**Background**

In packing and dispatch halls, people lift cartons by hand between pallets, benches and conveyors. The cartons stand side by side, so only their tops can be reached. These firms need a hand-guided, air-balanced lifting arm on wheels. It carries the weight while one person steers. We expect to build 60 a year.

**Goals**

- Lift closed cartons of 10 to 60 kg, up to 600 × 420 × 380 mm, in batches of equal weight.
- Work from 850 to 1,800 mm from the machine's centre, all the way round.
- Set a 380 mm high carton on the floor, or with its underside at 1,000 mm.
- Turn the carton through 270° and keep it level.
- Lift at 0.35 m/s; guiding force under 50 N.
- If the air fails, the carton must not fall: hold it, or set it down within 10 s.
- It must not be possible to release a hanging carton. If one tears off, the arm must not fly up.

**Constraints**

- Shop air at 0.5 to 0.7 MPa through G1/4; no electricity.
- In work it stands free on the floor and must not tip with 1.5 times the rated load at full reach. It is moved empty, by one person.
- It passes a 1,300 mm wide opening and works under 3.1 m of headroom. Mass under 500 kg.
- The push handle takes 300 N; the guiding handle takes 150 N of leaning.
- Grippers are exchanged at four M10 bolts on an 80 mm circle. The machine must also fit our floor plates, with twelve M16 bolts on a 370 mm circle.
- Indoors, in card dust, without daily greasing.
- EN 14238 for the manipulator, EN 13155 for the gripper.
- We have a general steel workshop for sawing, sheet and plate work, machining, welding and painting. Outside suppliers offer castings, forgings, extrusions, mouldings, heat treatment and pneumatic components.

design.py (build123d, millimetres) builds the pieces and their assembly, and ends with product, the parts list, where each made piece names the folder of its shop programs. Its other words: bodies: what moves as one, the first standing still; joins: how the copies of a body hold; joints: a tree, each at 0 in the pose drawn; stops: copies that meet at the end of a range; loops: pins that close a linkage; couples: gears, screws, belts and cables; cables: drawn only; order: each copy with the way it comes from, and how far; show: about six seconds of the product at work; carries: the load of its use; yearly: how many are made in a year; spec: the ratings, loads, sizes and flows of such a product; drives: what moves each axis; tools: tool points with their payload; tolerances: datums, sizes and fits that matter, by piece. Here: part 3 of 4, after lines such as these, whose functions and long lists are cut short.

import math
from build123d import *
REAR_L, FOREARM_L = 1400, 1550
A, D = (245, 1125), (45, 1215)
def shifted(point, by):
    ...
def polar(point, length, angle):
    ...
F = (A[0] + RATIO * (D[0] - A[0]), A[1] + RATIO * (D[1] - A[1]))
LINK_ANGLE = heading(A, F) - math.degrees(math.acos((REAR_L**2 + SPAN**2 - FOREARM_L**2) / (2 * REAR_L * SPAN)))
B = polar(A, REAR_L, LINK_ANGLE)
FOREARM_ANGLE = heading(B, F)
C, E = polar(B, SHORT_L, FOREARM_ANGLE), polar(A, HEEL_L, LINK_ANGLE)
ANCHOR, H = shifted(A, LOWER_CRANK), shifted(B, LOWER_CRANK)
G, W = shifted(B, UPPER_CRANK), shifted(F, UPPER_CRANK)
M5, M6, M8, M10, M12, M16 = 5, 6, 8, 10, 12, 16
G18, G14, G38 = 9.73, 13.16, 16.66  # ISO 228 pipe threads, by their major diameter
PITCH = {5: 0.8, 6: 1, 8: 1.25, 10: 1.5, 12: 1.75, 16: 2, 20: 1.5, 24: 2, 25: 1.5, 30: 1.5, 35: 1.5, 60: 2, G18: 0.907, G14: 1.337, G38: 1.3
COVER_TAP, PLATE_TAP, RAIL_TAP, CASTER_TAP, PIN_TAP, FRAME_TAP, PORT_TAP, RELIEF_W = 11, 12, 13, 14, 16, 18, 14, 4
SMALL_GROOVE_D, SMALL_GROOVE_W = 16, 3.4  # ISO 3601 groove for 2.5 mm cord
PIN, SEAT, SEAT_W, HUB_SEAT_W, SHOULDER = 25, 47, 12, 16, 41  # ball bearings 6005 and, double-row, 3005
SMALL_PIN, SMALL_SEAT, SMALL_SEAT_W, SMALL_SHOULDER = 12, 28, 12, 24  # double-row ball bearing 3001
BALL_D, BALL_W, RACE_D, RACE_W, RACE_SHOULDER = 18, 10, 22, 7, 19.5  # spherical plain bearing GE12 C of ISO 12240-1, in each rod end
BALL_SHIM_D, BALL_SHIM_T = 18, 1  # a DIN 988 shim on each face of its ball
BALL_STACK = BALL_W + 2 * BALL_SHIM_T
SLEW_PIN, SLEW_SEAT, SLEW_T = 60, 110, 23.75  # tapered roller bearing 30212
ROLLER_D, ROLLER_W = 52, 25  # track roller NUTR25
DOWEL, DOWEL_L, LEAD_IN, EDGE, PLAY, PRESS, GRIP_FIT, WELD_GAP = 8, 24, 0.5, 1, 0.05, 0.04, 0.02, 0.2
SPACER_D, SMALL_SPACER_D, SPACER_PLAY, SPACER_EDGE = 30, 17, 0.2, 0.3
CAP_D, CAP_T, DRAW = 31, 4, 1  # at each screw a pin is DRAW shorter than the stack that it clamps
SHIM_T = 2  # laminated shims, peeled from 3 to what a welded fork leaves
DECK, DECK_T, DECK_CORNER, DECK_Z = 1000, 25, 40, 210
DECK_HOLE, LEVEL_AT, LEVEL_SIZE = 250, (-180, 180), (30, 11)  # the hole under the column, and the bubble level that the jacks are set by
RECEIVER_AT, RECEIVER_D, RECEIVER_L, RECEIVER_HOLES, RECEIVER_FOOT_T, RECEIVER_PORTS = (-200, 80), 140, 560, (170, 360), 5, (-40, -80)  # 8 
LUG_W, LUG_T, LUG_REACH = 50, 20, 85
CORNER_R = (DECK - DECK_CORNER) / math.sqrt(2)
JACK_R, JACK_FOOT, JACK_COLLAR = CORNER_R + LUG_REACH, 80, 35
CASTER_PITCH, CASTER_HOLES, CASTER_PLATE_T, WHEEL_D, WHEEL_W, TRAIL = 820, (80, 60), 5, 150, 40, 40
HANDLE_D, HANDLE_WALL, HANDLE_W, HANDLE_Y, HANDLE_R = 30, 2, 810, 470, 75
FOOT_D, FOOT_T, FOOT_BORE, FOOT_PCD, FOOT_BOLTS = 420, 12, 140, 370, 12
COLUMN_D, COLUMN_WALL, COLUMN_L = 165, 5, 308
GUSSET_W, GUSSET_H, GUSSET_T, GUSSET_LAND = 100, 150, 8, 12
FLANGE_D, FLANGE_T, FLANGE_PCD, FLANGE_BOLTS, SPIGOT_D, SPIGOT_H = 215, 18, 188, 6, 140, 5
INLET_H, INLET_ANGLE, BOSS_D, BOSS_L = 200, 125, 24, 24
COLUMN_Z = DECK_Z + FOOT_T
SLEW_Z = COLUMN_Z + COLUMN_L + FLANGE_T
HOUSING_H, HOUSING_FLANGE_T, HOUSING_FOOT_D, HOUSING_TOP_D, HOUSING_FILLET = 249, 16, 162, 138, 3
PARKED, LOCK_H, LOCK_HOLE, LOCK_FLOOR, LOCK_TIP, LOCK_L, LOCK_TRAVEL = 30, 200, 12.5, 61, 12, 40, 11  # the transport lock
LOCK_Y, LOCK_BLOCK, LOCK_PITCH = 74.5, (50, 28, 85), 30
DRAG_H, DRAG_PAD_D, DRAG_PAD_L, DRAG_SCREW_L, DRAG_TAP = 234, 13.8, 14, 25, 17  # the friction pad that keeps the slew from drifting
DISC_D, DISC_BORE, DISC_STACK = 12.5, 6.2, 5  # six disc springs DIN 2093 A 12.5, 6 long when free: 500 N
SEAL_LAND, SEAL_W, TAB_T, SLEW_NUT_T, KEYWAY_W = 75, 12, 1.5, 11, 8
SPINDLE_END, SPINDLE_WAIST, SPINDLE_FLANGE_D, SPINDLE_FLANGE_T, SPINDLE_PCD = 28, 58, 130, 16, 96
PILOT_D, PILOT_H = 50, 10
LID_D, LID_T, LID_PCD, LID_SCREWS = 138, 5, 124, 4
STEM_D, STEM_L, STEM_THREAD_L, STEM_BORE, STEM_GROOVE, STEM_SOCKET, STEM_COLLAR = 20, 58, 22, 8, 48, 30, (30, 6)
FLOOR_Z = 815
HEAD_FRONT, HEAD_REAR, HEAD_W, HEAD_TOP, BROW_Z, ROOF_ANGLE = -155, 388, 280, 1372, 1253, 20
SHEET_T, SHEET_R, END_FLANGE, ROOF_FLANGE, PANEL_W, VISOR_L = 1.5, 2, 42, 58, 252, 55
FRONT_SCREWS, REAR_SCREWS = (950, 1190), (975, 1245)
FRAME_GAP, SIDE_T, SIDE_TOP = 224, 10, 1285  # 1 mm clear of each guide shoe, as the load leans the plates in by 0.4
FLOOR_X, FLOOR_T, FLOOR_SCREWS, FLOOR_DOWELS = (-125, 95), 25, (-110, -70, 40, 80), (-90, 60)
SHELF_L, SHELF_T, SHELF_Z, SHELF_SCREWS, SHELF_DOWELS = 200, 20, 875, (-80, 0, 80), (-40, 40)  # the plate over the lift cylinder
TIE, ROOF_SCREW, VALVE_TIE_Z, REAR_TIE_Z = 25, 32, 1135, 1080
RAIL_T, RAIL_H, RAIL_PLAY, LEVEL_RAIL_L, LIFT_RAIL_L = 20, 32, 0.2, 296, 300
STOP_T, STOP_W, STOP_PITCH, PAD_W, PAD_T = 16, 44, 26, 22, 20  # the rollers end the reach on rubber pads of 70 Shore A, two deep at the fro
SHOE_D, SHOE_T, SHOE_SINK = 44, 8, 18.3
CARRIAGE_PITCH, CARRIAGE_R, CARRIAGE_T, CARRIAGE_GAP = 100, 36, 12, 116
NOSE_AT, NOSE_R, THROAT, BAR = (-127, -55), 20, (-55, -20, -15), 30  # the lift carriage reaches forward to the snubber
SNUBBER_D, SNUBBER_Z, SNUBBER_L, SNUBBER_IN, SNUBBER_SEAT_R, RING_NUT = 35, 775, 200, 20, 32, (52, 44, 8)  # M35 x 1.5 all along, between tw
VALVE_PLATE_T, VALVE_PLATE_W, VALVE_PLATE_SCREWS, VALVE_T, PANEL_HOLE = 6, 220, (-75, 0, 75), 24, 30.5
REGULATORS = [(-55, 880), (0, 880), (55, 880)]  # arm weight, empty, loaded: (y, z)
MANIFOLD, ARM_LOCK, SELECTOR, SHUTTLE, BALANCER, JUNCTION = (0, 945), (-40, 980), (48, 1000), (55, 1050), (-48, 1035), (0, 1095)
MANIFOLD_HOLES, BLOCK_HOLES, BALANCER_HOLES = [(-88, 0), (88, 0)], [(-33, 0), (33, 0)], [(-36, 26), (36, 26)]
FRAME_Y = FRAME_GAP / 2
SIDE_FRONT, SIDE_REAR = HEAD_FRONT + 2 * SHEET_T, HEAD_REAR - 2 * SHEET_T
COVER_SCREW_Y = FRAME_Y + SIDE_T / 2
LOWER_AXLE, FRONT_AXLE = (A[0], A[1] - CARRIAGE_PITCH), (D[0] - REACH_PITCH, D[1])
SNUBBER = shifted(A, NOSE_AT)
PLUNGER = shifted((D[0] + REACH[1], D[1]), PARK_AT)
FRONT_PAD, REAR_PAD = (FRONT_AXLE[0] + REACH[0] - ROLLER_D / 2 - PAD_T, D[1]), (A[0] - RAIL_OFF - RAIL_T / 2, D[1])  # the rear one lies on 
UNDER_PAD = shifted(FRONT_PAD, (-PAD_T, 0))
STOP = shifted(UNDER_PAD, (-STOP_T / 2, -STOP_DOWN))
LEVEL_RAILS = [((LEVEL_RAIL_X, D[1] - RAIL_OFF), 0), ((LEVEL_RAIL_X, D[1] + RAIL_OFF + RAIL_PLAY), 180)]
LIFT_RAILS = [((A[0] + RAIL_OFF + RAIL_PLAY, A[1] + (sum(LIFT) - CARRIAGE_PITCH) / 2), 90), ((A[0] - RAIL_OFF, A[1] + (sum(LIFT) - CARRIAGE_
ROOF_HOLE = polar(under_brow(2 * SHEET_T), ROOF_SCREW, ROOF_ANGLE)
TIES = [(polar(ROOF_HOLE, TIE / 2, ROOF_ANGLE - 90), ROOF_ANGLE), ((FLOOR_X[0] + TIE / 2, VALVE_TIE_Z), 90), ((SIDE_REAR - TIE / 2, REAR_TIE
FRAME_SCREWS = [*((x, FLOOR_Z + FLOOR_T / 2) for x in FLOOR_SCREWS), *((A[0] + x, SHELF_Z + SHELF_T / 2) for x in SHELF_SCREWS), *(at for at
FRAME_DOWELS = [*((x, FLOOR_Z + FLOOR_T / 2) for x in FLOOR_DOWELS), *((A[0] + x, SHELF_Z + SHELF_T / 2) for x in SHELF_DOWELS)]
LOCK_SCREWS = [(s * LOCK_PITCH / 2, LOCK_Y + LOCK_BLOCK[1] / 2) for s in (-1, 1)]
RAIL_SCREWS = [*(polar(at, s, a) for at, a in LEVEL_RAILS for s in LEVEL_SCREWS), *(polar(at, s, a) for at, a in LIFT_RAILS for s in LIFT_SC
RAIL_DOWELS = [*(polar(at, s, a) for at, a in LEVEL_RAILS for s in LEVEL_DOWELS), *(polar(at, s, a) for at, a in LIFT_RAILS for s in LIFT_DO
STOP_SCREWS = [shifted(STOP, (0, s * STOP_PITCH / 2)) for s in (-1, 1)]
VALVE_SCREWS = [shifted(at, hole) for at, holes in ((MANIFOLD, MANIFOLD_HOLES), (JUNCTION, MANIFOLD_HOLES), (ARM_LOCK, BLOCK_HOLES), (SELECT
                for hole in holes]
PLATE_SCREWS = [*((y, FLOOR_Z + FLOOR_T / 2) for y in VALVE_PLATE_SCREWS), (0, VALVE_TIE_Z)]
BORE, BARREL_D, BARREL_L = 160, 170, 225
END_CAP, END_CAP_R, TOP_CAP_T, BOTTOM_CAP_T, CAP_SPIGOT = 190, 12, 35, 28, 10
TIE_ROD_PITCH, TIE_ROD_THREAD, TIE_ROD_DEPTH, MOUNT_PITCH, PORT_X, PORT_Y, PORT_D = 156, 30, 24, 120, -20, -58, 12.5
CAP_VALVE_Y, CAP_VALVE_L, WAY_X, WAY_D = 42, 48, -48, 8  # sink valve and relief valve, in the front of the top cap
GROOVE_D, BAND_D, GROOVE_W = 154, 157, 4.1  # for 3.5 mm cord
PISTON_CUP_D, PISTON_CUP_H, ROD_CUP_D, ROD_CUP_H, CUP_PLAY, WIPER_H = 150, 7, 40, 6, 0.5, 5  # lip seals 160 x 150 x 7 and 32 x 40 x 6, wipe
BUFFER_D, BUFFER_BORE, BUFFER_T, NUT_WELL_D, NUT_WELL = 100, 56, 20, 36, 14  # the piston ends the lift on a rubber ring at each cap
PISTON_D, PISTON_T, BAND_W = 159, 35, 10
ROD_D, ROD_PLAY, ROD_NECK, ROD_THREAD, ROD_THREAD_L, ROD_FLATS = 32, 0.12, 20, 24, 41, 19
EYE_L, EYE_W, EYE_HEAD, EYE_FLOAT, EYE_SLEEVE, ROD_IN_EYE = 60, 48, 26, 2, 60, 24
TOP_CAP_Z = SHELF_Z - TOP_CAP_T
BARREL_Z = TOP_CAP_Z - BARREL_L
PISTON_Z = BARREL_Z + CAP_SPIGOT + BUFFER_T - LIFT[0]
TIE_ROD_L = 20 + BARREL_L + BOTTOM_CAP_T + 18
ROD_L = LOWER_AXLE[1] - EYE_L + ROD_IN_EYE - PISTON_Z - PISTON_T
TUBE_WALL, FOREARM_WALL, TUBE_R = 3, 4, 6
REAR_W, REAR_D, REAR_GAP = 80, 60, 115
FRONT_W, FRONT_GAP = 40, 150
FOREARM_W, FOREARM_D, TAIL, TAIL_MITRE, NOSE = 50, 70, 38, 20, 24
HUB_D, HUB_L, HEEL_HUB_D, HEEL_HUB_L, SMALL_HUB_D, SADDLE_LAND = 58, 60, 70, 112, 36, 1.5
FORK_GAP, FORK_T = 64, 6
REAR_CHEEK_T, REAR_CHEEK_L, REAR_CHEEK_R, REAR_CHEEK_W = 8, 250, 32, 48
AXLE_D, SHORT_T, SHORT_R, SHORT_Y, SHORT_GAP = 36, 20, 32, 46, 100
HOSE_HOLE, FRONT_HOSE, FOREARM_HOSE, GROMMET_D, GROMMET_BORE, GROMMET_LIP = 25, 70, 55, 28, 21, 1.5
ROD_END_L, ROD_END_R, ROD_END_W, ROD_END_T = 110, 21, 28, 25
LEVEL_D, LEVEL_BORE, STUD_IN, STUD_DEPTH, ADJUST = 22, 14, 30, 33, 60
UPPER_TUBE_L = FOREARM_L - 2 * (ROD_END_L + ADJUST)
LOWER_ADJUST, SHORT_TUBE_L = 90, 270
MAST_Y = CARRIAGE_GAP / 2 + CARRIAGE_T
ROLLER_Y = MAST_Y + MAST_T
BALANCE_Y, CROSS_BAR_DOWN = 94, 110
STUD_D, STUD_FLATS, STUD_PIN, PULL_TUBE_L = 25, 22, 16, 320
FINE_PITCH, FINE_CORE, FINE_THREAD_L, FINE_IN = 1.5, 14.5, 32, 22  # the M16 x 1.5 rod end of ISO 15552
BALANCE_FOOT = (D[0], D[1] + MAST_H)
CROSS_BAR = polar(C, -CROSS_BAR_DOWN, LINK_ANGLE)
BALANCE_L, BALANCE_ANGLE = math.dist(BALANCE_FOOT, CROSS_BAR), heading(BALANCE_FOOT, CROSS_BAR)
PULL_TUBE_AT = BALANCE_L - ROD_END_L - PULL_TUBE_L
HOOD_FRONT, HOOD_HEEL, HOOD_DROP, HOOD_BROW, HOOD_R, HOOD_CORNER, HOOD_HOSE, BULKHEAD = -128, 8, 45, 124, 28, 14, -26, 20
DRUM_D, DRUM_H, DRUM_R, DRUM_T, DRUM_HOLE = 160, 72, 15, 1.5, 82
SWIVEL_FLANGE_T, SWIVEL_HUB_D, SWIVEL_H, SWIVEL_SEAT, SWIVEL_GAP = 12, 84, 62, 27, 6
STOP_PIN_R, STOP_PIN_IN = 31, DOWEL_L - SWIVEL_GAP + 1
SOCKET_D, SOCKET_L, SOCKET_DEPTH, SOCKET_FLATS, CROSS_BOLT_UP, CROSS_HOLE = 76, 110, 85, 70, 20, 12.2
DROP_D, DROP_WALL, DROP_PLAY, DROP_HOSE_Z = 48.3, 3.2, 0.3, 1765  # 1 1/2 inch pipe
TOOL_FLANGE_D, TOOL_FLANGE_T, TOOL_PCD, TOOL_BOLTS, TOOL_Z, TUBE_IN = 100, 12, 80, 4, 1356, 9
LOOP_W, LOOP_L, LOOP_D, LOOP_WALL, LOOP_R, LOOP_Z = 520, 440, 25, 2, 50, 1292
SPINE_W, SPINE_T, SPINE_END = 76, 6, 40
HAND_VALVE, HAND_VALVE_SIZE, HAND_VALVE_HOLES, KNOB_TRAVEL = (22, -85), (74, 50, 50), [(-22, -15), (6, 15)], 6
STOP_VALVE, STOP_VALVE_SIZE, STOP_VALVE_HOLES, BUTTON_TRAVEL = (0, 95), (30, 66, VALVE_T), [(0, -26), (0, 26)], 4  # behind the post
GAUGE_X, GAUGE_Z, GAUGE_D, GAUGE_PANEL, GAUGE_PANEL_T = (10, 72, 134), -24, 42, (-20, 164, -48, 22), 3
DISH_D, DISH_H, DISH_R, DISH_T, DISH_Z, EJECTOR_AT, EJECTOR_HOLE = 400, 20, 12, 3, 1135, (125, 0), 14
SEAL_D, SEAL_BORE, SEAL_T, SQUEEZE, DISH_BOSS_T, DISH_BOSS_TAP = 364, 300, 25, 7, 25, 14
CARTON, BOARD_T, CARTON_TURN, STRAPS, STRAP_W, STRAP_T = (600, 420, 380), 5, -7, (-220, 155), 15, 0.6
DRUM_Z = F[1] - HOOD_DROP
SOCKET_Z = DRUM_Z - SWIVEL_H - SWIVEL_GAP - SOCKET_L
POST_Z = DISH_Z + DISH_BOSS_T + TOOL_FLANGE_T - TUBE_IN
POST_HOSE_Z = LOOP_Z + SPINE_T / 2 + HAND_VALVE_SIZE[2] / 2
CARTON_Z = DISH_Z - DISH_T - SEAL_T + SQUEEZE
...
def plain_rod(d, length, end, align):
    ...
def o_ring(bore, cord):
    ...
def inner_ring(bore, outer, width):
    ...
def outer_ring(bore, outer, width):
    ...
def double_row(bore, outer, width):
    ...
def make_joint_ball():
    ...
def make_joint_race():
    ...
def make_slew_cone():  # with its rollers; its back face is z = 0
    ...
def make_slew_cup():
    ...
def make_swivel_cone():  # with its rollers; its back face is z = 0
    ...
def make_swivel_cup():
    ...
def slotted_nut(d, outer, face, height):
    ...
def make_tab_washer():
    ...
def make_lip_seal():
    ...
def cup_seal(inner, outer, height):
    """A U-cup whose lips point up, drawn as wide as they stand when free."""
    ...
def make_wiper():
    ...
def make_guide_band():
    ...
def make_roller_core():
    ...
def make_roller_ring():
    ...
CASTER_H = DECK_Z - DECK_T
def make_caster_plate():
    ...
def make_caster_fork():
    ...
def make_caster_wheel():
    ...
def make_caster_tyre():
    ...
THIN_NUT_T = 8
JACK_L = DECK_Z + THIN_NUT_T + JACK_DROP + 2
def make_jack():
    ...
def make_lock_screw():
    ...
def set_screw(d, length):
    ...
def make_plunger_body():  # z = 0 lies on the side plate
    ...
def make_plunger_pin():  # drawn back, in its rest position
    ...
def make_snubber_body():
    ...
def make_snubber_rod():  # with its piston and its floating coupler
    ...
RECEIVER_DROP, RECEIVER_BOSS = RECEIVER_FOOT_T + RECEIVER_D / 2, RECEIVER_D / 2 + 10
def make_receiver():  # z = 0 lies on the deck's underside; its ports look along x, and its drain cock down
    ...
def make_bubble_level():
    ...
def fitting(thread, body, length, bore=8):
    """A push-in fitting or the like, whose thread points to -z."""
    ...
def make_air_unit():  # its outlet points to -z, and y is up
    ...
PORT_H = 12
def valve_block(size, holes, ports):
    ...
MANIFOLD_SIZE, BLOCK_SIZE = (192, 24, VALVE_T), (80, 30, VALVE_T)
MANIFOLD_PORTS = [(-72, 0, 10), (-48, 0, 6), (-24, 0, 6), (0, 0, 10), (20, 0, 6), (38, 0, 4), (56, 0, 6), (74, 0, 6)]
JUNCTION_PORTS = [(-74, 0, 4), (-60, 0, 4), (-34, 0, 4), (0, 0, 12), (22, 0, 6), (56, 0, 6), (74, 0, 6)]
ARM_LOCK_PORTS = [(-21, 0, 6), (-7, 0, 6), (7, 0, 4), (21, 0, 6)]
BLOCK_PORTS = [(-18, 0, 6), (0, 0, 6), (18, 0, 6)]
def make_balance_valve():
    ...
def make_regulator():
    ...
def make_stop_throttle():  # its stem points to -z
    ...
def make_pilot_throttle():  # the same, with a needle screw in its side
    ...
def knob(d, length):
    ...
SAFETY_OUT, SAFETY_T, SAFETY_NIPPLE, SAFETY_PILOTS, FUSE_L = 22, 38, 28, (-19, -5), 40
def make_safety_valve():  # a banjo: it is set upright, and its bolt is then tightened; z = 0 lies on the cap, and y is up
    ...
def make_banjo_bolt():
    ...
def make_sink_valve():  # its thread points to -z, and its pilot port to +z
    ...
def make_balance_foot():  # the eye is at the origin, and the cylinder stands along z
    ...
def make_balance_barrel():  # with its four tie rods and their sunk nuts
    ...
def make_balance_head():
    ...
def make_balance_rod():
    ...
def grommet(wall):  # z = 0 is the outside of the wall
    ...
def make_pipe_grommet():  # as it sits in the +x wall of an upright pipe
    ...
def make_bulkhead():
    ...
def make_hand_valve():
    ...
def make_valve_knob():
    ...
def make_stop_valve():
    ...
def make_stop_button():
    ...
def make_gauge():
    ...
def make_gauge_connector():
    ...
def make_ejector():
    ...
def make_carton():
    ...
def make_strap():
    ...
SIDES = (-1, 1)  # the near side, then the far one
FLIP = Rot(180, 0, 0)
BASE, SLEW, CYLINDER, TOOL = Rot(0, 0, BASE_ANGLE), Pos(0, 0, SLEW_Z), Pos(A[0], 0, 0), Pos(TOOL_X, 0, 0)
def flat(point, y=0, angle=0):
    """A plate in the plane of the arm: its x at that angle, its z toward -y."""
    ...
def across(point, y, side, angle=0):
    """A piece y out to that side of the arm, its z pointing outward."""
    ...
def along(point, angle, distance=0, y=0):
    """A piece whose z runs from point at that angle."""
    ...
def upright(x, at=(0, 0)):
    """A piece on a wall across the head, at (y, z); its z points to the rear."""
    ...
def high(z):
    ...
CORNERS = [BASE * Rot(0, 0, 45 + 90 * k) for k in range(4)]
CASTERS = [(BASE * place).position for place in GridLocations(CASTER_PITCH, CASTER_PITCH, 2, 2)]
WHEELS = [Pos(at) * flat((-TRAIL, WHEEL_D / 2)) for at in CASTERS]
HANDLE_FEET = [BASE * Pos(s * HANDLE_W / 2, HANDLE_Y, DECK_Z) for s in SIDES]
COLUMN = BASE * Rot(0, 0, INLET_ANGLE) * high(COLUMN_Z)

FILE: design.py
INLET = COLUMN * upright(COLUMN_D / 2 - BOSS_L / 2, (0, INLET_H))
RECEIVER = BASE * Pos(*RECEIVER_AT, CASTER_H)
RECEIVER_IN, RECEIVER_OUT = (RECEIVER * facing((RECEIVER_BOSS, y, -RECEIVER_DROP), (1, 0, 0)) for y in RECEIVER_PORTS)
TOP_CAP = CYLINDER * high(TOP_CAP_Z) * FLIP
SAFETY = flat((A[0] + PORT_X, TOP_CAP_Z + TOP_CAP_T / 2), -END_CAP / 2)
FUSE = SAFETY * facing((SAFETY_NIPPLE, 0, SAFETY_OUT), (1, 0, 0))
SINK, RELIEVE = (upright(A[0] - END_CAP / 2, (s * CAP_VALVE_Y, TOP_CAP_Z + TOP_CAP_T / 2)) * FLIP for s in SIDES)
GLAND = CYLINDER * high(TOP_CAP_Z - CAP_SPIGOT)
SNUB = Pos(SNUBBER[0], 0, 0)
SWIVEL_BEARINGS = [TOOL * high(DRUM_Z - SWIVEL_H), TOOL * high(SOCKET_Z + SWIVEL_NUT_Z) * FLIP]  # back to back
TIE_RODS = [CYLINDER * place for place in GridLocations(TIE_ROD_PITCH, TIE_ROD_PITCH, 2, 2)]
HUB_BEARINGS = [across(at, length / 2 - HUB_SEAT_W, s) for at, length in ((A, HEEL_HUB_L), (D, HUB_L), (B, HUB_L), (C, HUB_L)) for s in SIDES]
BEARINGS = [across(at, SHORT_GAP / 2, s) for at in (E, D) for s in SIDES]
# The two seats of a level rod open to opposite sides, so its bearings hold it both ways.
ROD_ENDS = [flat(ANCHOR, 0, LINK_ANGLE), across(H, 0, 1, LINK_ANGLE + 180), flat(G, 0, FOREARM_ANGLE), across(W, 0, 1, FOREARM_ANGLE + 180), *(across(CROSS_BAR, BALANCE_Y, s, BALANCE_ANGLE + 180) for s in SIDES)]
BALL_SHIMS = [place * side * high(BALL_W / 2) for place in ROD_ENDS for side in (FLIP, Location())]
SMALL_BEARINGS = [across(F, HUB_L / 2 - SMALL_SEAT_W, s) for s in SIDES]
AXLES = [A, LOWER_AXLE, D]
ROLLERS = [across(at, ROLLER_Y, s) for at in [*AXLES, FRONT_AXLE] for s in SIDES]
CAPS = [across(B, REAR_W / 2 + REAR_CHEEK_T, -1), across(C, FORK_GAP / 2 + FORK_T, -1), *(across(E, SHORT_GAP / 2 + SEAT_W, s) for s in SIDES)]
PIN_WASHERS = [*(across(at, FORK_GAP / 2 + FORK_T, 1) for at in (H, G, W, F)), across(ANCHOR, CARRIAGE_GAP / 2 + CARRIAGE_T, 1),
               *(across(BALANCE_FOOT, ROLLER_Y + STUD_END, s) for s in SIDES), *(across(BALANCE_FOOT, MAST_Y, s) * FLIP for s in SIDES)]
BALANCERS = [along(BALANCE_FOOT, BALANCE_ANGLE, y=s * BALANCE_Y) for s in SIDES]
UPPER, LOWER = along(G, FOREARM_ANGLE, ROD_END_L), along(ANCHOR, LINK_ANGLE, ROD_END_L)
TOOL_SCREWS = [TOOL * high(z + TOOL_FLANGE_T) * place for z in (TOOL_Z, DISH_Z + DISH_BOSS_T) for place in PolarLocations(TOOL_PCD / 2, TOOL_BOLTS, 45)]
HAND = TOOL * Pos(*HAND_VALVE, LOOP_Z + SPINE_T / 2)
KNOB = HAND * facing((-HAND_VALVE_SIZE[0] / 2, 0, HAND_VALVE_SIZE[2] / 2), (-1, 0, 0))
HALT = TOOL * Pos(*STOP_VALVE, LOOP_Z + SPINE_T / 2)
PANEL = TOOL * flat((0, LOOP_Z), -(LOOP_L + LOOP_D) / 2)
EJECTOR = TOOL * Pos(*EJECTOR_AT, DISH_Z + BOSS_L)
HOOD_PORT = facing((F[0] + HOOD_FRONT, 0, F[1] + HOOD_HOSE), (-1, 0, 0))
LOCK = facing((0, LOCK_Y + LOCK_BLOCK[1] + LOCK_TRAVEL - LOCK_L, SLEW_Z + LOCK_H), (0, 1, 0))
DRAG_R = (HOUSING_TOP_D + (HOUSING_FOOT_D - HOUSING_TOP_D) * (HOUSING_H - DRAG_H + DRAG_PAD_D / 2 - EDGE) / (HOUSING_H - HOUSING_FLANGE_T)) / 2
DRAG = facing((0, DRAG_R, SLEW_Z + DRAG_H), (0, 1, 0))
PARK = across(PLUNGER, FRAME_Y + SIDE_T, 1)
LOAD = TOOL * high(CARTON_Z) * Rot(0, 0, CARTON_TURN)

if __name__ == "__main__":
    jack_lug, jack, thin_nut, gusset, plug, port_boss = make_jack_lug(), make_jack(), nut(16, THIN_NUT_T), make_gusset(), make_handle_plug(), make_port_boss()
    caster_plate, caster_fork, caster_wheel, caster_tyre = make_caster_plate(), make_caster_fork(), make_caster_wheel(), make_caster_tyre()
    caster_bolt, handle_bolt, foot_bolt = screw("ISO4017", 8, 16), screw("ISO4017", 12, 50), screw("ISO4017", 16, 35)
    flange_screw, spindle_screw, lid_screw = screw("ISO4762", 12, 30), screw("ISO4762", 12, 40), screw("ISO4762", 5, 12)
    slew_cone, slew_cup, small_o_ring, fine_nut = make_slew_cone(), make_slew_cup(), o_ring(15.5, 2.5), nut(20, 10)
    side_plate, tie_bar, level_rail, lift_rail, stop_block, stop_pad = make_side_plate(), make_tie_bar(), make_level_rail(), make_lift_rail(), make_stop_block(), make_stop_pad()
    frame_screw, rail_screw, dowel, mount_screw = screw("ISO4762", 10, 25), screw("ISO4762", 8, 20), plain_rod(DOWEL, DOWEL_L, 0.8, UP), screw("ISO4762", 10, 35)
    cover_screw, plate_screw, valve_screw, drum_screw = screw("ISO7380", 5, 12), screw("ISO7380", 6, 16), screw("ISO4762", 5, 30), screw("ISO7380", 5, 10)
    regulator, regulator_knob, panel_nut, small_valve, push_in = make_regulator(), knob(28, 26), nut(30, 7), valve_block(BLOCK_SIZE, BLOCK_HOLES, BLOCK_PORTS), fitting(G14, 17, 22)
    tie_rod, tie_nut, washer_12, washer_10, lock_nut = make_tie_rod(), nut(12, 10.8), ring(24, 13, 2.5), ring(20, 10.5, 2), nut(10, 8.4, 3)
    carriage_plate, roller_shaft, roller_core, roller_ring, guide_shoe, shoe_screw = make_carriage_plate(), make_roller_shaft(), make_roller_core(), make_roller_ring(), make_guide_shoe(), screw("ISO10642", 8, 20)
    spacer_28, spacer_20, spacer_8, spacer_2, elbow_sleeve, elbow_bush = make_spacer_28(), make_spacer_20(), make_spacer_8(), make_spacer_2(), make_elbow_sleeve(), make_elbow_bush()
    small_spacer_26, small_spacer_2, fork_pin, pin_cap, cap_screw = make_small_spacer_26(), make_small_spacer_2(), make_fork_pin(), make_pin_cap(), screw("ISO7380", 8, 16)
    inner, outer = inner_ring(PIN, SEAT, SEAT_W), outer_ring(PIN, SEAT, SEAT_W)
    hub_inner, hub_outer = double_row(PIN, SEAT, HUB_SEAT_W)
    small_inner, small_outer = double_row(SMALL_PIN, SMALL_SEAT, SMALL_SEAT_W)
    joint_ball, joint_race, ball_shim = make_joint_ball(), make_joint_race(), ring(BALL_SHIM_D, SMALL_PIN + 2 * PLAY, BALL_SHIM_T)
    link_hub, rear_cheek, front_cheek, short_link, elbow_plate, rod_end = make_hub(), make_rear_cheek(), make_front_cheek(), make_short_link(), make_elbow_plate(), make_rod_end()
    short_stud, upper_stud, lower_stud = (plain_rod(16, 2 * STUD_IN + gap, 0.6, DOWN) for gap in (0, ADJUST, LOWER_ADJUST))
    reach_plate, roller_pin, anchor_boss, cylinder_stud, pull_rod = make_reach_plate(), make_roller_pin(), make_anchor_boss(), make_cylinder_stud(), make_pull_rod()
    balance_foot, balance_barrel, balance_head, balance_rod = make_balance_foot(), make_balance_barrel(), make_balance_head(), make_balance_rod()
    plain_flange, tool_screw, block_screw, loop_half = make_tool_flange(), screw("ISO4762", 10, 25), screw("ISO4762", 10, 40), make_loop_half()
    wrist_cheek, gauge, gauge_connector, strap = make_wrist_cheek(), make_gauge(), make_gauge_connector(), make_strap()
    pipe_grommet, buffer, ring_nut, bar_screw, swivel_cone, swivel_cup = make_pipe_grommet(), make_buffer(), slotted_nut(SNUBBER_D, *RING_NUT), screw("ISO4762", 12, 30), make_swivel_cone(), make_swivel_cup()
    shim, small_shim, small_spacer_24 = ring(SPACER_D, PIN + SPACER_PLAY, SHIM_T), ring(SMALL_SPACER_D, SMALL_PIN + SPACER_PLAY, SHIM_T), make_small_spacer_24()

    assembly = Compound(children=[
        BASE * high(CASTER_H) * make_deck(),  # Deck-1
        *[corner * Pos(CORNER_R, 0, DECK_Z - LUG_T) * jack_lug for corner in CORNERS],  # Jack lug
        *[corner * Pos(JACK_R, 0, 0) * jack for corner in CORNERS],  # Jack
        *[corner * Pos(JACK_R, 0, DECK_Z) * thin_nut for corner in CORNERS],  # Jack nut
        *[Pos(at) * BASE * caster_plate for at in CASTERS],  # Caster plate
        *[Pos(at) * caster_fork for at in CASTERS],  # Caster fork
        *[place * caster_wheel for place in WHEELS],  # Caster wheel
        *[place * caster_tyre for place in WHEELS],  # Caster tyre
        *[Pos(at) * BASE * hole * high(CASTER_H - CASTER_PLATE_T) * FLIP * caster_bolt for at in CASTERS for hole in GridLocations(*CASTER_HOLES, 2, 2)],  # Caster bolt
        BASE * Pos(0, HANDLE_Y, DECK_Z) * make_push_handle(),  # Push handle-1
        *[place * plug for place in HANDLE_FEET],  # Handle plug
        *[place * high(-DECK_T) * FLIP * handle_bolt for place in HANDLE_FEET],  # Handle bolt
        BASE * high(DECK_Z) * make_column_foot(),  # Column foot-1
        COLUMN * make_column(),  # Column-1
        *[BASE * Rot(0, 0, 90 * k) * flat((COLUMN_D / 2, COLUMN_Z), GUSSET_T / 2) * gusset for k in range(4)],  # Gusset
        high(SLEW_Z - FLANGE_T) * make_column_flange(),  # Column flange-1
        *[BASE * high(COLUMN_Z) * place * foot_bolt for place in PolarLocations(FOOT_PCD / 2, FOOT_BOLTS, 180 / FOOT_BOLTS)],  # Foot bolt
        INLET * port_boss,  # Port boss-1
        INLET * high(BOSS_L) * make_air_unit(),  # Air unit-1
        INLET * FLIP * push_in,  # Fitting-1
        RECEIVER * make_receiver(),  # Receiver-1
        *[RECEIVER * hole * high(-RECEIVER_FOOT_T) * FLIP * caster_bolt for hole in GridLocations(*RECEIVER_HOLES, 2, 2)],  # Receiver bolt
        RECEIVER_IN * fitting(G14, 19, 45),  # Check valve-1
        RECEIVER_OUT * push_in,  # Fitting-2
        BASE * Pos(*LEVEL_AT, DECK_Z) * make_bubble_level(),  # Bubble level-1

        SLEW * make_slew_housing(),  # Slew housing-1
        *[SLEW * high(HOUSING_FLANGE_T) * place * flange_screw for place in PolarLocations(FLANGE_PCD / 2, FLANGE_BOLTS)],  # Flange screw
        SLEW * make_slew_spindle(),  # Slew spindle-1
        *[SLEW * place * slew_cup for place in (high(LOWER_CONE), high(UPPER_CONE) * FLIP)],  # Slew cup
        *[SLEW * place * slew_cone for place in (high(LOWER_CONE), high(UPPER_CONE) * FLIP)],  # Slew cone
        SLEW * high(HOUSING_H - SEAL_W) * make_lip_seal(),  # Lip seal-1
        SLEW * high(LOWER_CONE - TAB_T) * make_tab_washer(),  # Tab washer-1

        SLEW * high(LOWER_CONE - TAB_T) * FLIP * slotted_nut(SLEW_PIN, 80, 73, SLEW_NUT_T),  # Slew nut-1
        SLEW * high(-SPIGOT_H - LID_T) * make_housing_lid(),  # Housing lid-1
        *[SLEW * high(-SPIGOT_H - LID_T) * place * FLIP * lid_screw for place in PolarLocations(LID_PCD / 2, LID_SCREWS, 45)],  # Lid screw
        SLEW * high(-SPIGOT_H) * make_air_stem(),  # Air stem-1
        SLEW * high(STEM_GROOVE + SMALL_GROOVE_W / 2 - SPIGOT_H) * small_o_ring,  # Small O-ring-1
        SLEW * high(-SPIGOT_H - LID_T) * FLIP * fine_nut,  # Fine nut-1
        SLEW * high(-SPIGOT_H - STEM_THREAD_L) * FLIP * push_in,  # Fitting-3
        high(FLOOR_Z + PILOT_H) * push_in,  # Fitting-4

        high(FLOOR_Z) * make_head_floor(),  # Head floor-1
        *[high(FLOOR_Z + FLOOR_T) * place * spindle_screw for place in PolarLocations(SPINDLE_PCD / 2, SPINDLE_SCREWS)],  # Spindle screw
        Pos(0, LOCK_Y + LOCK_BLOCK[1] / 2, FLOOR_Z) * make_lock_block(),  # Lock block-1
        *[Pos(*at, FLOOR_Z + FLOOR_T) * block_screw for at in LOCK_SCREWS],  # Block screw
        LOCK * make_lock_screw(),  # Lock screw-1
        DRAG * plain_rod(DRAG_PAD_D, DRAG_PAD_L, EDGE, UP),  # Friction pad-1
        DRAG * high(DRAG_PAD_L) * ring(DISC_D, DISC_BORE, DISC_STACK),  # Disc springs-1
        DRAG * high(DRAG_PAD_L + DISC_STACK + DRAG_SCREW_L) * set_screw(M16, DRAG_SCREW_L),  # Drag screw-1
        DRAG * high(LOCK_Y + LOCK_BLOCK[1] - DRAG_R) * thin_nut,  # Drag nut-1
        CYLINDER * high(SHELF_Z) * make_cylinder_shelf(),  # Cylinder shelf-1
        *[flat((0, 0), y) * side_plate for y in (-FRAME_Y, FRAME_Y + SIDE_T)],  # Side plate
        *[flat(at, 0, angle) * tie_bar for at, angle in TIES],  # Tie bar
        *[across(at, FRAME_Y + SIDE_T, s) * frame_screw for s in SIDES for at in FRAME_SCREWS],  # Frame screw
        *[across(at, FRAME_Y, s, angle + 90 + 90 * s) * level_rail for s in SIDES for at, angle in LEVEL_RAILS],  # Level rail
        *[across(at, FRAME_Y, s, angle + 90 + 90 * s) * lift_rail for s in SIDES for at, angle in LIFT_RAILS],  # Lift rail
        *[across(at, FRAME_Y + SIDE_T, s) * rail_screw for s in SIDES for at in RAIL_SCREWS],  # Rail screw
        *[across(at, FRAME_Y + SIDE_T, s) * FLIP * dowel for s in SIDES for at in RAIL_DOWELS],  # Dowel
        *[across(at, FRAME_Y + SIDE_T, s) * FLIP * dowel for s in SIDES for at in FRAME_DOWELS],  # Frame dowel
        *[across(STOP, FRAME_Y, s) * stop_block for s in SIDES],  # Stop block
        *[across(at, FRAME_Y - RAIL_H + PAD_W / 2, s, angle) * Rot(0, 90, 0) * stop_pad for s in SIDES for at, angle in ((FRONT_PAD, 0), (REAR_PAD, 180))],  # Stop pad
        *[across(UNDER_PAD, FRAME_Y - RAIL_H + PAD_W / 2, s) * Rot(0, 90, 0) * stop_pad for s in SIDES],  # Stop pad
        *[across(at, FRAME_Y + SIDE_T, s) * rail_screw for s in SIDES for at in STOP_SCREWS],  # Stop screw
        PARK * make_plunger_body(),  # Plunger body-1
        PARK * make_plunger_pin(),  # Plunger pin-1
        upright(FLOOR_X[0] - VALVE_PLATE_T) * make_valve_plate(),  # Valve plate-1
        *[upright(FLOOR_X[0] - VALVE_PLATE_T, at) * FLIP * plate_screw for at in PLATE_SCREWS],  # Plate screw
        *[upright(FLOOR_X[0], at) * regulator for at in REGULATORS],  # Regulator
        *[upright(FLOOR_X[0] - 13, at) * FLIP * regulator_knob for at in REGULATORS],  # Regulator knob
        *[upright(FLOOR_X[0] - VALVE_PLATE_T, at) * FLIP * panel_nut for at in REGULATORS],  # Panel nut
        upright(FLOOR_X[0], MANIFOLD) * valve_block(MANIFOLD_SIZE, MANIFOLD_HOLES, MANIFOLD_PORTS),  # Manifold-1
        upright(FLOOR_X[0] + VALVE_T + PORT_H, shifted(MANIFOLD, MANIFOLD_PORTS[-1])) * make_stop_throttle(),  # Stop throttle-1
        upright(FLOOR_X[0] + VALVE_T + PORT_H, shifted(SHUTTLE, BLOCK_PORTS[1])) * make_pilot_throttle(),  # Pilot throttle-1
        upright(FLOOR_X[0], ARM_LOCK) * valve_block(BLOCK_SIZE, BLOCK_HOLES, ARM_LOCK_PORTS),  # Arm lock valve-1
        upright(FLOOR_X[0], SELECTOR) * small_valve,  # Selector valve-1
        upright(FLOOR_X[0], SHUTTLE) * small_valve,  # Shuttle valve-1
        upright(FLOOR_X[0], JUNCTION) * valve_block(MANIFOLD_SIZE, MANIFOLD_HOLES, JUNCTION_PORTS),  # Tube junction-1
        upright(FLOOR_X[0], BALANCER) * make_balance_valve(),  # Balance valve-1
        *[upright(FLOOR_X[0] + VALVE_T, at) * valve_screw for at in VALVE_SCREWS],  # Valve screw
        flat((0, 0)) * make_front_cover(),  # Front cover-1
        upright(SIDE_REAR) * make_rear_cover(),  # Rear cover-1
        flat((0, 0), -HEAD_W / 2) * make_left_cover(),  # Left cover-1
        flat((0, 0), HEAD_W / 2) * make_right_cover(),  # Right cover-1
        *[upright(HEAD_FRONT, (s * COVER_SCREW_Y, z)) * FLIP * cover_screw for s in SIDES for z in FRONT_SCREWS],  # Cover screw
        *[upright(HEAD_REAR, (s * COVER_SCREW_Y, z)) * cover_screw for s in SIDES for z in REAR_SCREWS],  # Cover screw
        along(ROOF_HOLE, ROOF_ANGLE + 90, SHEET_T) * plate_screw,  # Plate screw-5
        upright(SIDE_REAR + SHEET_T, (0, REAR_TIE_Z)) * plate_screw,  # Plate screw-6

        TOP_CAP * make_top_cap(),  # Top cap-1
        CYLINDER * high(BARREL_Z) * make_barrel(),  # Barrel-1
        CYLINDER * high(BARREL_Z) * make_bottom_cap(),  # Bottom cap-1
        *[place * high(BARREL_Z - BOTTOM_CAP_T - 18) * tie_rod for place in TIE_RODS],  # Tie rod
        *[place * high(BARREL_Z - BOTTOM_CAP_T) * FLIP * washer_12 for place in TIE_RODS],  # Tie washer
        *[place * high(BARREL_Z - BOTTOM_CAP_T - 2.5) * FLIP * tie_nut for place in TIE_RODS],  # Tie nut
        *[CYLINDER * place * high(SHELF_Z + SHELF_T) * mount_screw for place in GridLocations(MOUNT_PITCH, MOUNT_PITCH, 2, 2)],  # Mount screw
        CYLINDER * high(BARREL_Z - BOTTOM_CAP_T) * FLIP * fitting(G14, 17, 14),  # Silencer-1
        *[CYLINDER * high(z) * buffer for z in (BARREL_Z + CAP_SPIGOT, TOP_CAP_Z - CAP_SPIGOT - BUFFER_T)],  # Buffer
        GLAND * make_rod_gland(),  # Rod gland-1
        GLAND * high(GLAND_GROOVE_Z + ROD_CUP_H + CUP_PLAY / 2) * FLIP * cup_seal(ROD_D - ROD_PLAY, ROD_CUP_D, ROD_CUP_H),  # Rod seal-1
        GLAND * high(GLAND_L - WIPER_H) * make_wiper(),  # Wiper-1
        GLAND * high(GLAND_SEAL_Z + SMALL_GROOVE_W / 2) * o_ring(GLAND_SEAL_D, 2.5),  # Gland seal-1
        TOP_CAP * high(CAP_GROOVE_Z + GROOVE_W / 2) * o_ring(GROOVE_D, 3.5),  # Large O-ring-1
        SAFETY * make_safety_valve(),  # Safety valve-1
        SAFETY * make_banjo_bolt(),  # Banjo bolt-1
        FUSE * fitting(G38, 22, FUSE_L, 10),  # Flow fuse-1
        SINK * make_sink_valve(),  # Sink valve-1
        RELIEVE * fitting(G14, 19, CAP_VALVE_L),  # Relief valve-1
        SNUB * high(SNUBBER_Z) * make_snubber_body(),  # Snubber body-1
        SNUB * high(SNUBBER_Z) * make_snubber_rod(),  # Snubber rod-1
        *[SNUB * place * ring_nut for place in (high(SHELF_Z) * FLIP, high(SHELF_Z + SHELF_T))],  # Ring nut
        SNUB * high(SNUBBER[1] - BAR / 2) * FLIP * nut(12, 6),  # Snubber nut-1
        CYLINDER * high(PISTON_Z) * make_piston(),  # Piston-1
        CYLINDER * high(PISTON_Z + PISTON_GROOVE_Z + CUP_PLAY / 2) * cup_seal(PISTON_CUP_D, BORE, PISTON_CUP_H),  # Piston seal-1
        CYLINDER * high(PISTON_Z + BAND_Z + 0.15) * make_guide_band(),  # Guide band-1
        CYLINDER * high(PISTON_Z + PISTON_T) * make_piston_rod(),  # Piston rod-1
        CYLINDER * high(PISTON_Z + PISTON_T + NECK_GROOVE_Z + SMALL_GROOVE_W / 2) * small_o_ring,  # Small O-ring-2
        CYLINDER * high(PISTON_Z) * FLIP * ring(30, 17, 3),  # Piston washer-1
        CYLINDER * high(PISTON_Z - 3) * FLIP * nut(16, 14.8, 4.8),  # Piston nut-1
        CYLINDER * high(LOWER_AXLE[1] - EYE_L) * FLIP * nut(24, 12),  # Rod nut-1
        flat(LOWER_AXLE) * make_rod_eye(),  # Rod eye-1

        *[flat(A, y) * carriage_plate for y in (-CARRIAGE_GAP / 2, CARRIAGE_GAP / 2 + CARRIAGE_T)],  # Carriage plate
        flat(SNUBBER) * make_snubber_bar(),  # Snubber bar-1
        *[across(SNUBBER, MAST_Y, s) * bar_screw for s in SIDES],  # Bar screw
        *[across(ANCHOR, FORK_GAP / 2, s) * anchor_boss for s in SIDES],  # Anchor boss
        *[flat(D, y) * reach_plate for y in (-MAST_Y, ROLLER_Y)],  # Reach plate
        *[across(FRONT_AXLE, MAST_Y, s) * roller_pin for s in SIDES],  # Roller pin
        *[across(BALANCE_FOOT, ROLLER_Y, s) * cylinder_stud for s in SIDES],  # Cylinder stud
        *[flat(at) * roller_shaft for at in AXLES],  # Roller shaft
        *[place * roller_core for place in ROLLERS],  # Roller core
        *[place * roller_ring for place in ROLLERS],  # Roller
        *[place * high(ROLLER_W) * guide_shoe for place in ROLLERS],  # Guide shoe
        *[place * high(ROLLER_W + SHOE_T - 0.2) * shoe_screw for place in ROLLERS],  # Shoe screw
        *[across(at, y, s) * spacer_8 for at, y in ((A, MAST_Y), (LOWER_AXLE, MAST_Y), (D, SHORT_GAP / 2 + SEAT_W)) for s in SIDES],  # Spacer 8
        *[across(D, HUB_L / 2, s) * spacer_20 for s in SIDES],  # Spacer 20
        *[across(LOWER_AXLE, EYE_SLEEVE / 2, s) * spacer_28 for s in SIDES],  # Spacer 28
        *[flat(at, HUB_L / 2 - HUB_SEAT_W) * spacer_28 for at in (D, B, C)],  # Spacer 28
        flat(LOWER_AXLE, EYE_SLEEVE / 2) * make_spacer_60(),  # Spacer 60-1
        flat(A, HEEL_HUB_L / 2 - HUB_SEAT_W) * make_spacer_80(),  # Spacer 80-1
        *[across(A, HEEL_HUB_L / 2, s) * spacer_2 for s in SIDES],  # Spacer 2
        *[across(C, HUB_L / 2, s) * shim for s in SIDES],  # Shim
        *[place * hub_inner for place in HUB_BEARINGS],  # Hub inner ring
        *[place * hub_outer for place in HUB_BEARINGS],  # Hub outer ring
        *[place * inner for place in BEARINGS],  # Inner ring
        *[place * outer for place in BEARINGS],  # Outer ring

        flat(A, 0, LINK_ANGLE) * make_rear_tube(),  # Rear tube-1
        flat(A) * make_heel_hub(),  # Heel hub-1
        flat(E) * make_link_axle(),  # Link axle-1
        *[across(B, REAR_W / 2, s, LINK_ANGLE) * rear_cheek for s in SIDES],  # Rear cheek
        across(E, SHORT_Y + SHORT_T / 2, -1, FOREARM_ANGLE) * short_link,  # Short link-1
        across(E, SHORT_Y + SHORT_T / 2, 1, FOREARM_ANGLE) * short_link,  # Short link-2
        flat(D, 0, LINK_ANGLE) * make_front_tube(),  # Front tube-1
        *[flat(at) * link_hub for at in (D, B, C)],  # Hub
        *[across(C, FORK_GAP / 2, s, LINK_ANGLE) * front_cheek for s in SIDES],  # Front cheek
        flat(CROSS_BAR) * make_cross_bar(),  # Cross bar-1
        flat(B, 0, FOREARM_ANGLE) * make_forearm_tube(),  # Forearm tube-1
        flat(F) * make_wrist_hub(),  # Wrist hub-1
        along(polar(D, FRONT_HOSE, LINK_ANGLE), LINK_ANGLE + 90, FRONT_W / 2) * grommet(TUBE_WALL),  # Link grommet-1
        along(polar(C, FOREARM_HOSE, FOREARM_ANGLE), FOREARM_ANGLE + 90, FOREARM_D / 2) * grommet(FOREARM_WALL),  # Forearm grommet-1
        flat(B, REAR_W / 2 + REAR_CHEEK_T) * make_elbow_pin(),  # Elbow pin-1
        flat(C, FORK_GAP / 2 + FORK_T) * make_front_pin(),  # Front pin-1
        *[place * pin_cap for place in CAPS],  # Pin cap
        *[place * high(CAP_T) * cap_screw for place in CAPS],  # Cap screw
        *[across(B, HUB_L / 2, s) * elbow_sleeve for s in SIDES],  # Elbow sleeve
        *[across(B, FORK_GAP / 2, s) * elbow_bush for s in SIDES],  # Elbow bush
        *[flat(B, y) * elbow_plate for y in (-FORK_GAP / 2, FORK_GAP / 2 + FORK_T)],  # Elbow plate

        *[place * rod_end for place in ROD_ENDS],  # Rod end
        *[place * joint_ball for place in ROD_ENDS],  # Joint ball
        *[place * joint_race for place in ROD_ENDS],  # Joint race
        *[place * ball_shim for place in BALL_SHIMS],  # Ball shim
        *[place * small_inner for place in SMALL_BEARINGS],  # Small inner ring
        *[place * small_outer for place in SMALL_BEARINGS],  # Small outer ring
        *[across(at, BALL_STACK / 2, s) * small_spacer_26 for at in (ANCHOR, H, G) for s in SIDES],  # Small spacer 26
        *[across(W, BALL_STACK / 2, s) * small_spacer_24 for s in SIDES],  # Small spacer 24
        flat(F, HUB_L / 2 - SMALL_SEAT_W) * make_small_spacer_36(),  # Small spacer 36-1
        *[across(CROSS_BAR, BALANCE_Y + BALL_STACK / 2, s) * small_spacer_2 for s in SIDES],  # Small spacer 2
        *[across(at, FORK_GAP / 2 - SHIM_T, s) * small_shim for at in (F, W) for s in SIDES],  # Small shim
        *[across(at, -FORK_GAP / 2 - FORK_T, 1) * fork_pin for at in (H, G, W, F)],  # Fork pin
        across(ANCHOR, -CARRIAGE_GAP / 2 - CARRIAGE_T, 1) * make_anchor_pin(),  # Anchor pin-1
        *[place * washer_10 for place in PIN_WASHERS],  # Pin washer
        *[place * high(2) * lock_nut for place in PIN_WASHERS],  # Pin nut
        *[across(CROSS_BAR, CROSS_BAR_END + 1, s) * lock_nut for s in SIDES],  # Pin nut
        LOWER * make_anchor_rod(),  # Anchor rod-1
        LOWER * high(SHORT_TUBE_L + LOWER_ADJUST) * make_lower_rod(),  # Lower rod-1
        UPPER * high(ADJUST) * make_upper_rod(),  # Upper rod-1
        *[LOWER * high(z + STUD_IN) * short_stud for z in (0, REAR_L - 2 * ROD_END_L)],  # Short stud
        *[place * high(BALANCE_L - ROD_END_L + STUD_IN) * short_stud for place in BALANCERS],  # Short stud
        LOWER * high(SHORT_TUBE_L + LOWER_ADJUST + STUD_IN) * lower_stud,  # Lower stud-1
        *[UPPER * high(z + ADJUST + STUD_IN) * upper_stud for z in (0, ADJUST + UPPER_TUBE_L)],  # Upper stud
        *[LOWER * high(SHORT_TUBE_L + z) * thin_nut for z in (0, LOWER_ADJUST - THIN_NUT_T)],  # Lock nut
        *[UPPER * high(start + z) * thin_nut for start in (0, ADJUST + UPPER_TUBE_L) for z in (0, ADJUST - THIN_NUT_T)],  # Lock nut
        *[place * high(PULL_TUBE_AT - THIN_NUT_T) * thin_nut for place in BALANCERS],  # Cylinder nut
        *[place * balance_foot for place in BALANCERS],  # Balance foot
        *[place * balance_barrel for place in BALANCERS],  # Balance barrel
        *[place * balance_head for place in BALANCERS],  # Balance head
        *[place * balance_rod for place in BALANCERS],  # Balance rod
        *[place * high(PULL_TUBE_AT) * pull_rod for place in BALANCERS],  # Pull rod

        *[flat(F, y) * wrist_cheek for y in (-FORK_GAP / 2, FORK_GAP / 2 + FORK_T)],  # Wrist cheek
        upright(F[0] + HOOD_FRONT, (0, F[1])) * make_wrist_front(),  # Wrist front-1
        HOOD_PORT * make_bulkhead(),  # Bulkhead-1
        HOOD_PORT * high(-FORK_T) * FLIP * fine_nut,  # Fine nut-2
        TOOL * high(DRUM_Z) * make_swivel_housing(),  # Swivel housing-1
        TOOL * high(DRUM_Z - DRUM_H) * make_swivel_drum(),  # Swivel drum-1
        *[TOOL * Rot(0, 0, a) * upright(DRUM_D / 2, (0, DRUM_Z - SWIVEL_FLANGE_T / 2)) * drum_screw for a in DRUM_SCREWS],  # Drum screw
        *[TOOL * Rot(0, 0, s * STOP_PIN_ANGLE) * Pos(STOP_PIN_R, 0, SOCKET_Z + SOCKET_L + 1) * dowel for s in SIDES],  # Stop pin
        TOOL * Pos(STOP_PIN_R, 0, SOCKET_Z + SOCKET_L - STOP_PIN_IN) * dowel,  # Stop pin-3
        TOOL * high(SOCKET_Z) * make_swivel_spindle(),  # Swivel spindle-1
        *[place * swivel_cup for place in SWIVEL_BEARINGS],  # Swivel cup
        *[place * swivel_cone for place in SWIVEL_BEARINGS],  # Swivel cone
        TOOL * high(SOCKET_Z + SWIVEL_NUT_Z) * slotted_nut(PIN, 38, 32, 11),  # Swivel nut-1
        TOOL * high(DROP_Z) * make_drop_tube(),  # Drop tube-1
        TOOL * upright(-SOCKET_FLATS / 2, (0, SOCKET_Z + CROSS_BOLT_UP)) * FLIP * screw("ISO4017", 12, 90),  # Cross bolt-1
        TOOL * upright(SOCKET_FLATS / 2, (0, SOCKET_Z + CROSS_BOLT_UP)) * nut(12, 10.8, 3.6),  # Cross nut-1
        *[TOOL * high(z) * plain_flange for z in (TOOL_Z, DISH_Z + DISH_BOSS_T)],  # Tool flange
        TOOL * high(TOOL_Z - TOOL_FLANGE_T) * make_tapped_flange(),  # Tapped flange-1
        TOOL * high(DISH_Z) * make_dish_boss(),  # Dish boss-1
        *[place * washer_10 for place in TOOL_SCREWS],  # Tool washer
        *[place * high(2) * tool_screw for place in TOOL_SCREWS],  # Tool screw
        TOOL * high(POST_Z) * make_tool_post(),  # Tool post-1
        *[TOOL * high(z) * Rot(0, 0, a) * pipe_grommet for z, a in ((DROP_HOSE_Z, 180), (POST_HOSE_Z, -90))],  # Pipe grommet
        TOOL * high(LOOP_Z) * make_handle_spine(),  # Handle spine-1
        *[TOOL * high(LOOP_Z) * Rot(0, 0, a) * loop_half for a in (0, 180)],  # Loop half
        PANEL * make_gauge_panel(),  # Gauge panel-1
        *[PANEL * Pos(x, GAUGE_Z, GAUGE_PANEL_T) * gauge for x in GAUGE_X[:2]],  # Gauge
        PANEL * Pos(GAUGE_X[2], GAUGE_Z, GAUGE_PANEL_T) * gauge,  # Vacuum gauge-1
        *[PANEL * Pos(x, GAUGE_Z) * FLIP * gauge_connector for x in GAUGE_X],  # Gauge connector
        HAND * make_hand_valve(),  # Hand valve-1
        KNOB * make_valve_knob(),  # Valve knob-1

        HALT * make_stop_valve(),  # Stop valve-1
        HALT * high(VALVE_T) * make_stop_button(),  # Stop button-1
        *[TOOL * Pos(*at, LOOP_Z + SPINE_T / 2 + VALVE_T) * valve_screw for at in SPINE_SCREWS],  # Valve screw
        TOOL * high(DISH_Z) * FLIP * make_suction_dish(),  # Suction dish-1
        EJECTOR * high(-BOSS_L) * port_boss,  # Port boss-2
        EJECTOR * make_ejector(),  # Ejector-1
        TOOL * high(CARTON_Z - SQUEEZE) * make_foam_seal(),  # Foam seal-1
        LOAD * make_carton(),  # Carton-1
        *[LOAD * Pos(x) * strap for x in STRAPS],  # Strap
    ])


# ================================================================ product
def n(name, *numbers):
    return [f"{name}-{k}" for k in numbers]


def upto(name, last, first=1):
    return n(name, *range(first, last + 1))


def xyz(point, y=0):
    return [point[0], y, point[1]]


def thread(d, start, end, male=False, at=(0, 0), pitch=None):
    return {"male": male, "d": d, "pitch": pitch or PITCH[d], "from": [*at, start], "to": [*at, end]}


def made(material, finish, *names, **more):
    return {name: {"folder": name.lower().replace(" ", "_"), "material": material, "finish": finish, **more} for name in names}


def bought(what, finish, material, grams, *threads, **more):
    return {"bought": what, "finish": finish, "material": material, "grams": grams, **({"threads": list(threads)} if threads else {}), **more}


YELLOW, BLACK, S235, S355, C45, ALUMINIUM = "#f2cb0c paint", "black paint", "mild steel S235", "structural steel S355", "steel C45", "aluminium 6061-T6"
TEMPERED = "alloy steel 42CrMo4"  # from bar that comes quenched and tempered
CASTER, TAPERED, TRACK_ROLLER = "swivel caster 150 x 40, 300 kg", "tapered roller bearing 30212", "yoke track roller NUTR25, sealed"
AIR_CYLINDER, REGULATOR = "low-friction air cylinder ISO 15552, 63 x 200, with spherical rear eye MP6 and breather", "precision pilot regulator 0.01 to 0.8 MPa, with locking knob"
GRIP_VALVE, MUSHROOM_VALVE = "detented grip and release air valve block, whose release a pilot pressure over 0.14 MPa blocks", "latching mushroom air valve 2/2, turn to release"
LOCK_UP_VALVE, SWIVEL_BEARING = "banjo air lock-up valve G3/8 with gauge port, shuts under a pilot pressure of 0.45 MPa", "tapered roller bearing 32005 with Nilos ring"
SNUBBER_UNIT, INDEX_PLUNGER = "one-way hydraulic snubber M35x1.5, 10 kN, stroke 140, locks over 60 mm/s, with floating coupler", "index plunger M20x1.5, pin 12, long body, with rest position"
HUB_BEARING, SMALL_BEARING = "sealed double-row ball bearing 3005, 25 x 47 x 16", "sealed double-row ball bearing 3001, 12 x 28 x 12"
JOINT_BEARING = "maintenance-free spherical plain bearing GE12 C, 12 x 22 x 10"

PIECES = {
    **made(S235, YELLOW, "Deck", "Push handle", "Handle plug", "Column foot", "Column", "Gusset", "Column flange", "Port boss", "Head floor", "Cylinder shelf", "Side plate", "Tie bar",
           "Reach plate", "Rear cheek", "Elbow plate", "Upper rod", "Lower rod", "Anchor rod",
           "Wrist cheek", "Wrist front", "Swivel housing", "Drop tube", "Tool flange", "Tapped flange", "Dish boss", "Tool post", "Loop half", "Gauge panel"),
    **made(S355, YELLOW, "Rear tube", "Front tube", "Forearm tube", "Hub", "Heel hub", "Wrist hub", "Link axle", "Cross bar", "Front cheek", "Short link", "Carriage plate", "Anchor boss", "Handle spine"),
    **made("steel DC01", YELLOW, "Left cover", "Right cover", "Front cover", "Rear cover", "Swivel drum", "Suction dish"),
    **made("cast iron", YELLOW, "Slew housing"),
    **made(C45, YELLOW, "Elbow pin", "Front pin", "Pin cap"),
    **made(C45, "blackened steel", "Slew spindle", "Level rail", "Lift rail", "Roller pin", "Cylinder stud"),
    **made(TEMPERED, "blackened steel", "Roller shaft", "Fork pin", "Anchor pin"),
    **made(TEMPERED, YELLOW, "Swivel spindle"),
    **made(S235, "blackened steel", "Housing lid", "Stop block", "Snubber bar", "Spacer 80", "Spacer 60", "Spacer 28", "Spacer 20", "Spacer 8", "Spacer 2", "Elbow sleeve",
           "Small spacer 36", "Small spacer 26", "Small spacer 24", "Small spacer 2"),
    **made(ALUMINIUM, "#a9b440 paint", "Barrel"),
    **made(ALUMINIUM, YELLOW, "Valve plate"),
    **made(S235, YELLOW, "Lock block", threads=[{"male": False, "d": M16, "pitch": PITCH[M16], "from": [0, LOCK_BLOCK[1] / 2 - depth, z - SPINDLE_TOP], "to": [0, LOCK_BLOCK[1] / 2, z - SPINDLE_TOP]}
                                                for z, depth in ((LOCK_H, LOCK_BLOCK[1]), (DRAG_H, DRAG_TAP))]),
    **made(S235, YELLOW, "Jack lug", threads=[thread(16, 0, LUG_T, at=(LUG_REACH, 0))]),
    **made(S235, YELLOW, "Rod end", threads=[{"male": False, "d": 16, "pitch": PITCH[16], "from": [ROD_END_L, 0, 0], "to": [ROD_END_L - STUD_DEPTH, 0, 0]}]),
    **made(S235, YELLOW, "Pull rod", threads=[thread(16, 0, FINE_IN + 2 * FINE_PITCH, pitch=FINE_PITCH), thread(16, PULL_TUBE_L - STUD_DEPTH, PULL_TUBE_L)]),
    **made(C45, "zinc steel", "Tie rod", threads=[thread(12, 0, TIE_ROD_THREAD, True), thread(12, TIE_ROD_L - TIE_ROD_THREAD, TIE_ROD_L, True)]),
    **made(ALUMINIUM, BLACK, "Top cap", threads=[thread(12, 0, -TIE_ROD_DEPTH, at=(x * TIE_ROD_PITCH / 2, y * TIE_ROD_PITCH / 2)) for x in SIDES for y in SIDES]),
    **made(ALUMINIUM, BLACK, "Bottom cap"),
    **made(ALUMINIUM, "aluminium", "Piston"),
    **made("phosphor bronze", "bronze", "Rod gland", "Guide shoe", "Elbow bush"),
    **made("brass C360", "brass", "Air stem"),
    **made("rubber NBR", "black rubber", "Stop pad", "Buffer"),
    **made("foam", "#4a4026 foam", "Foam seal"),
    **made(C45, "chrome", "Piston rod", threads=[thread(ROD_THREAD, ROD_L - ROD_THREAD_L + RELIEF_W, ROD_L, True), thread(TAIL_THREAD, -ROD_TAIL, NECK_END - RELIEF_W, True)]),
    **made(S355, "blackened steel", "Rod eye", threads=[{"male": False, "d": ROD_THREAD, "pitch": 2, "from": [0, -EYE_L, 0], "to": [0, ROD_IN_EYE + 4 - EYE_L, 0]}]),
    # Screws that have no lock nut go in with thread locker, which is not listed as a join
    **{name: {"bought": size} for name, size in {
        "Lock nut": "ISO4035 M16", "Cylinder nut": "ISO4035 M16x1.5", "Fine nut": "ISO4035 M20x1.5", "Piston nut": "ISO7040 M16", "Rod nut": "ISO4035 M24x2", "Tie nut": "ISO4032 M12", "Pin nut": "ISO7040 M10",
        "Drag nut": "ISO4035 M16", "Drag screw": "ISO4026 M16x25", "Snubber nut": "ISO4035 M12", "Bar screw": "ISO4762 M12x30",
        "Caster bolt": "ISO4017 M8x16", "Receiver bolt": "ISO4017 M8x16", "Handle bolt": "ISO4017 M12x50", "Foot bolt": "ISO4017 M16x35",
        "Spindle screw": "ISO4762 M12x40", "Lid screw": "ISO4762 M5x12", "Frame screw": "ISO4762 M10x25", "Rail screw": "ISO4762 M8x20", "Stop screw": "ISO4762 M8x20",
        "Mount screw": "ISO4762 M10x35", "Block screw": "ISO4762 M10x40", "Valve screw": "ISO4762 M5x30", "Tool screw": "ISO4762 M10x25", "Shoe screw": "ISO10642 M8x20",
        "Plate screw": "ISO7380 M6x16", "Piston washer": "ISO7089 M16", "Tie washer": "ISO7089 M12", "Pin washer": "ISO7089 M10", "Tool washer": "ISO7089 M10", "Dowel": "ISO2338 8x24", "Frame dowel": "ISO2338 8x24", "Stop pin": "ISO2338 8x24",
        "Short stud": "ROD M16x60", "Upper stud": "ROD M16x120", "Lower stud": "ROD M16x150",
        "Inner ring": "BEARING 6005", "Outer ring": "BEARING 6005",
        "Small O-ring": "ORING 15.5x2.5", "Large O-ring": "ORING 154x3.5", "Gland seal": "ORING 41x2.5"}.items()},
    **{name: {"bought": size, "finish": YELLOW} for name, size in {
        "Jack nut": "ISO4035 M16", "Flange screw": "ISO4762 M12x30", "Cover screw": "ISO7380 M5x12", "Drum screw": "ISO7380 M5x10", "Cap screw": "ISO7380 M8x16",
        "Cross bolt": "ISO4017 M12x90", "Cross nut": "ISO7040 M12"}.items()},
    "Jack": bought("levelling foot M16 x 200, 80 across", "zinc steel", "steel", 770, thread(16, JACK_COLLAR, JACK_L, True)),
    "Caster plate": bought(CASTER, "zinc steel", "steel", 550),
    "Caster fork": bought(CASTER, "zinc steel", "steel", 750),
    "Caster wheel": bought(CASTER, "#a9adb3 paint", "aluminium", 550),
    "Caster tyre": bought(CASTER, "#4b4b52 rubber", "rubber", 450),
    "Air unit": bought("air filter-regulator G1/4 with shut-off valve and coupler plug", "aluminium", "aluminium", 480, thread(G14, -9, 0, True)),
    "Fitting": bought("push-in fitting G1/4, 10 mm tube", "nickel", "brass", 25, thread(G14, -9, 0, True)),
    "Check valve": bought("air check valve G1/4, 10 mm tube", "nickel", "brass", 60, thread(G14, -9, 0, True)),
    "Receiver": bought("aluminium air receiver 8 l, 1.1 MPa, two ports G1/4, with feet and drain cock", BLACK, "aluminium", 2700,
                       *({"male": False, "d": G14, "pitch": PITCH[G14], "from": [RECEIVER_BOSS, y, -RECEIVER_DROP], "to": [RECEIVER_BOSS - PORT_TAP, y, -RECEIVER_DROP]} for y in RECEIVER_PORTS)),
    "Bubble level": bought("round bubble level 30 x 11, 10 minutes of arc", "clear", "acrylic", 9),
    "Silencer": bought("sintered air silencer G1/4", "bronze", "bronze", 15, thread(G14, -9, 0, True)),
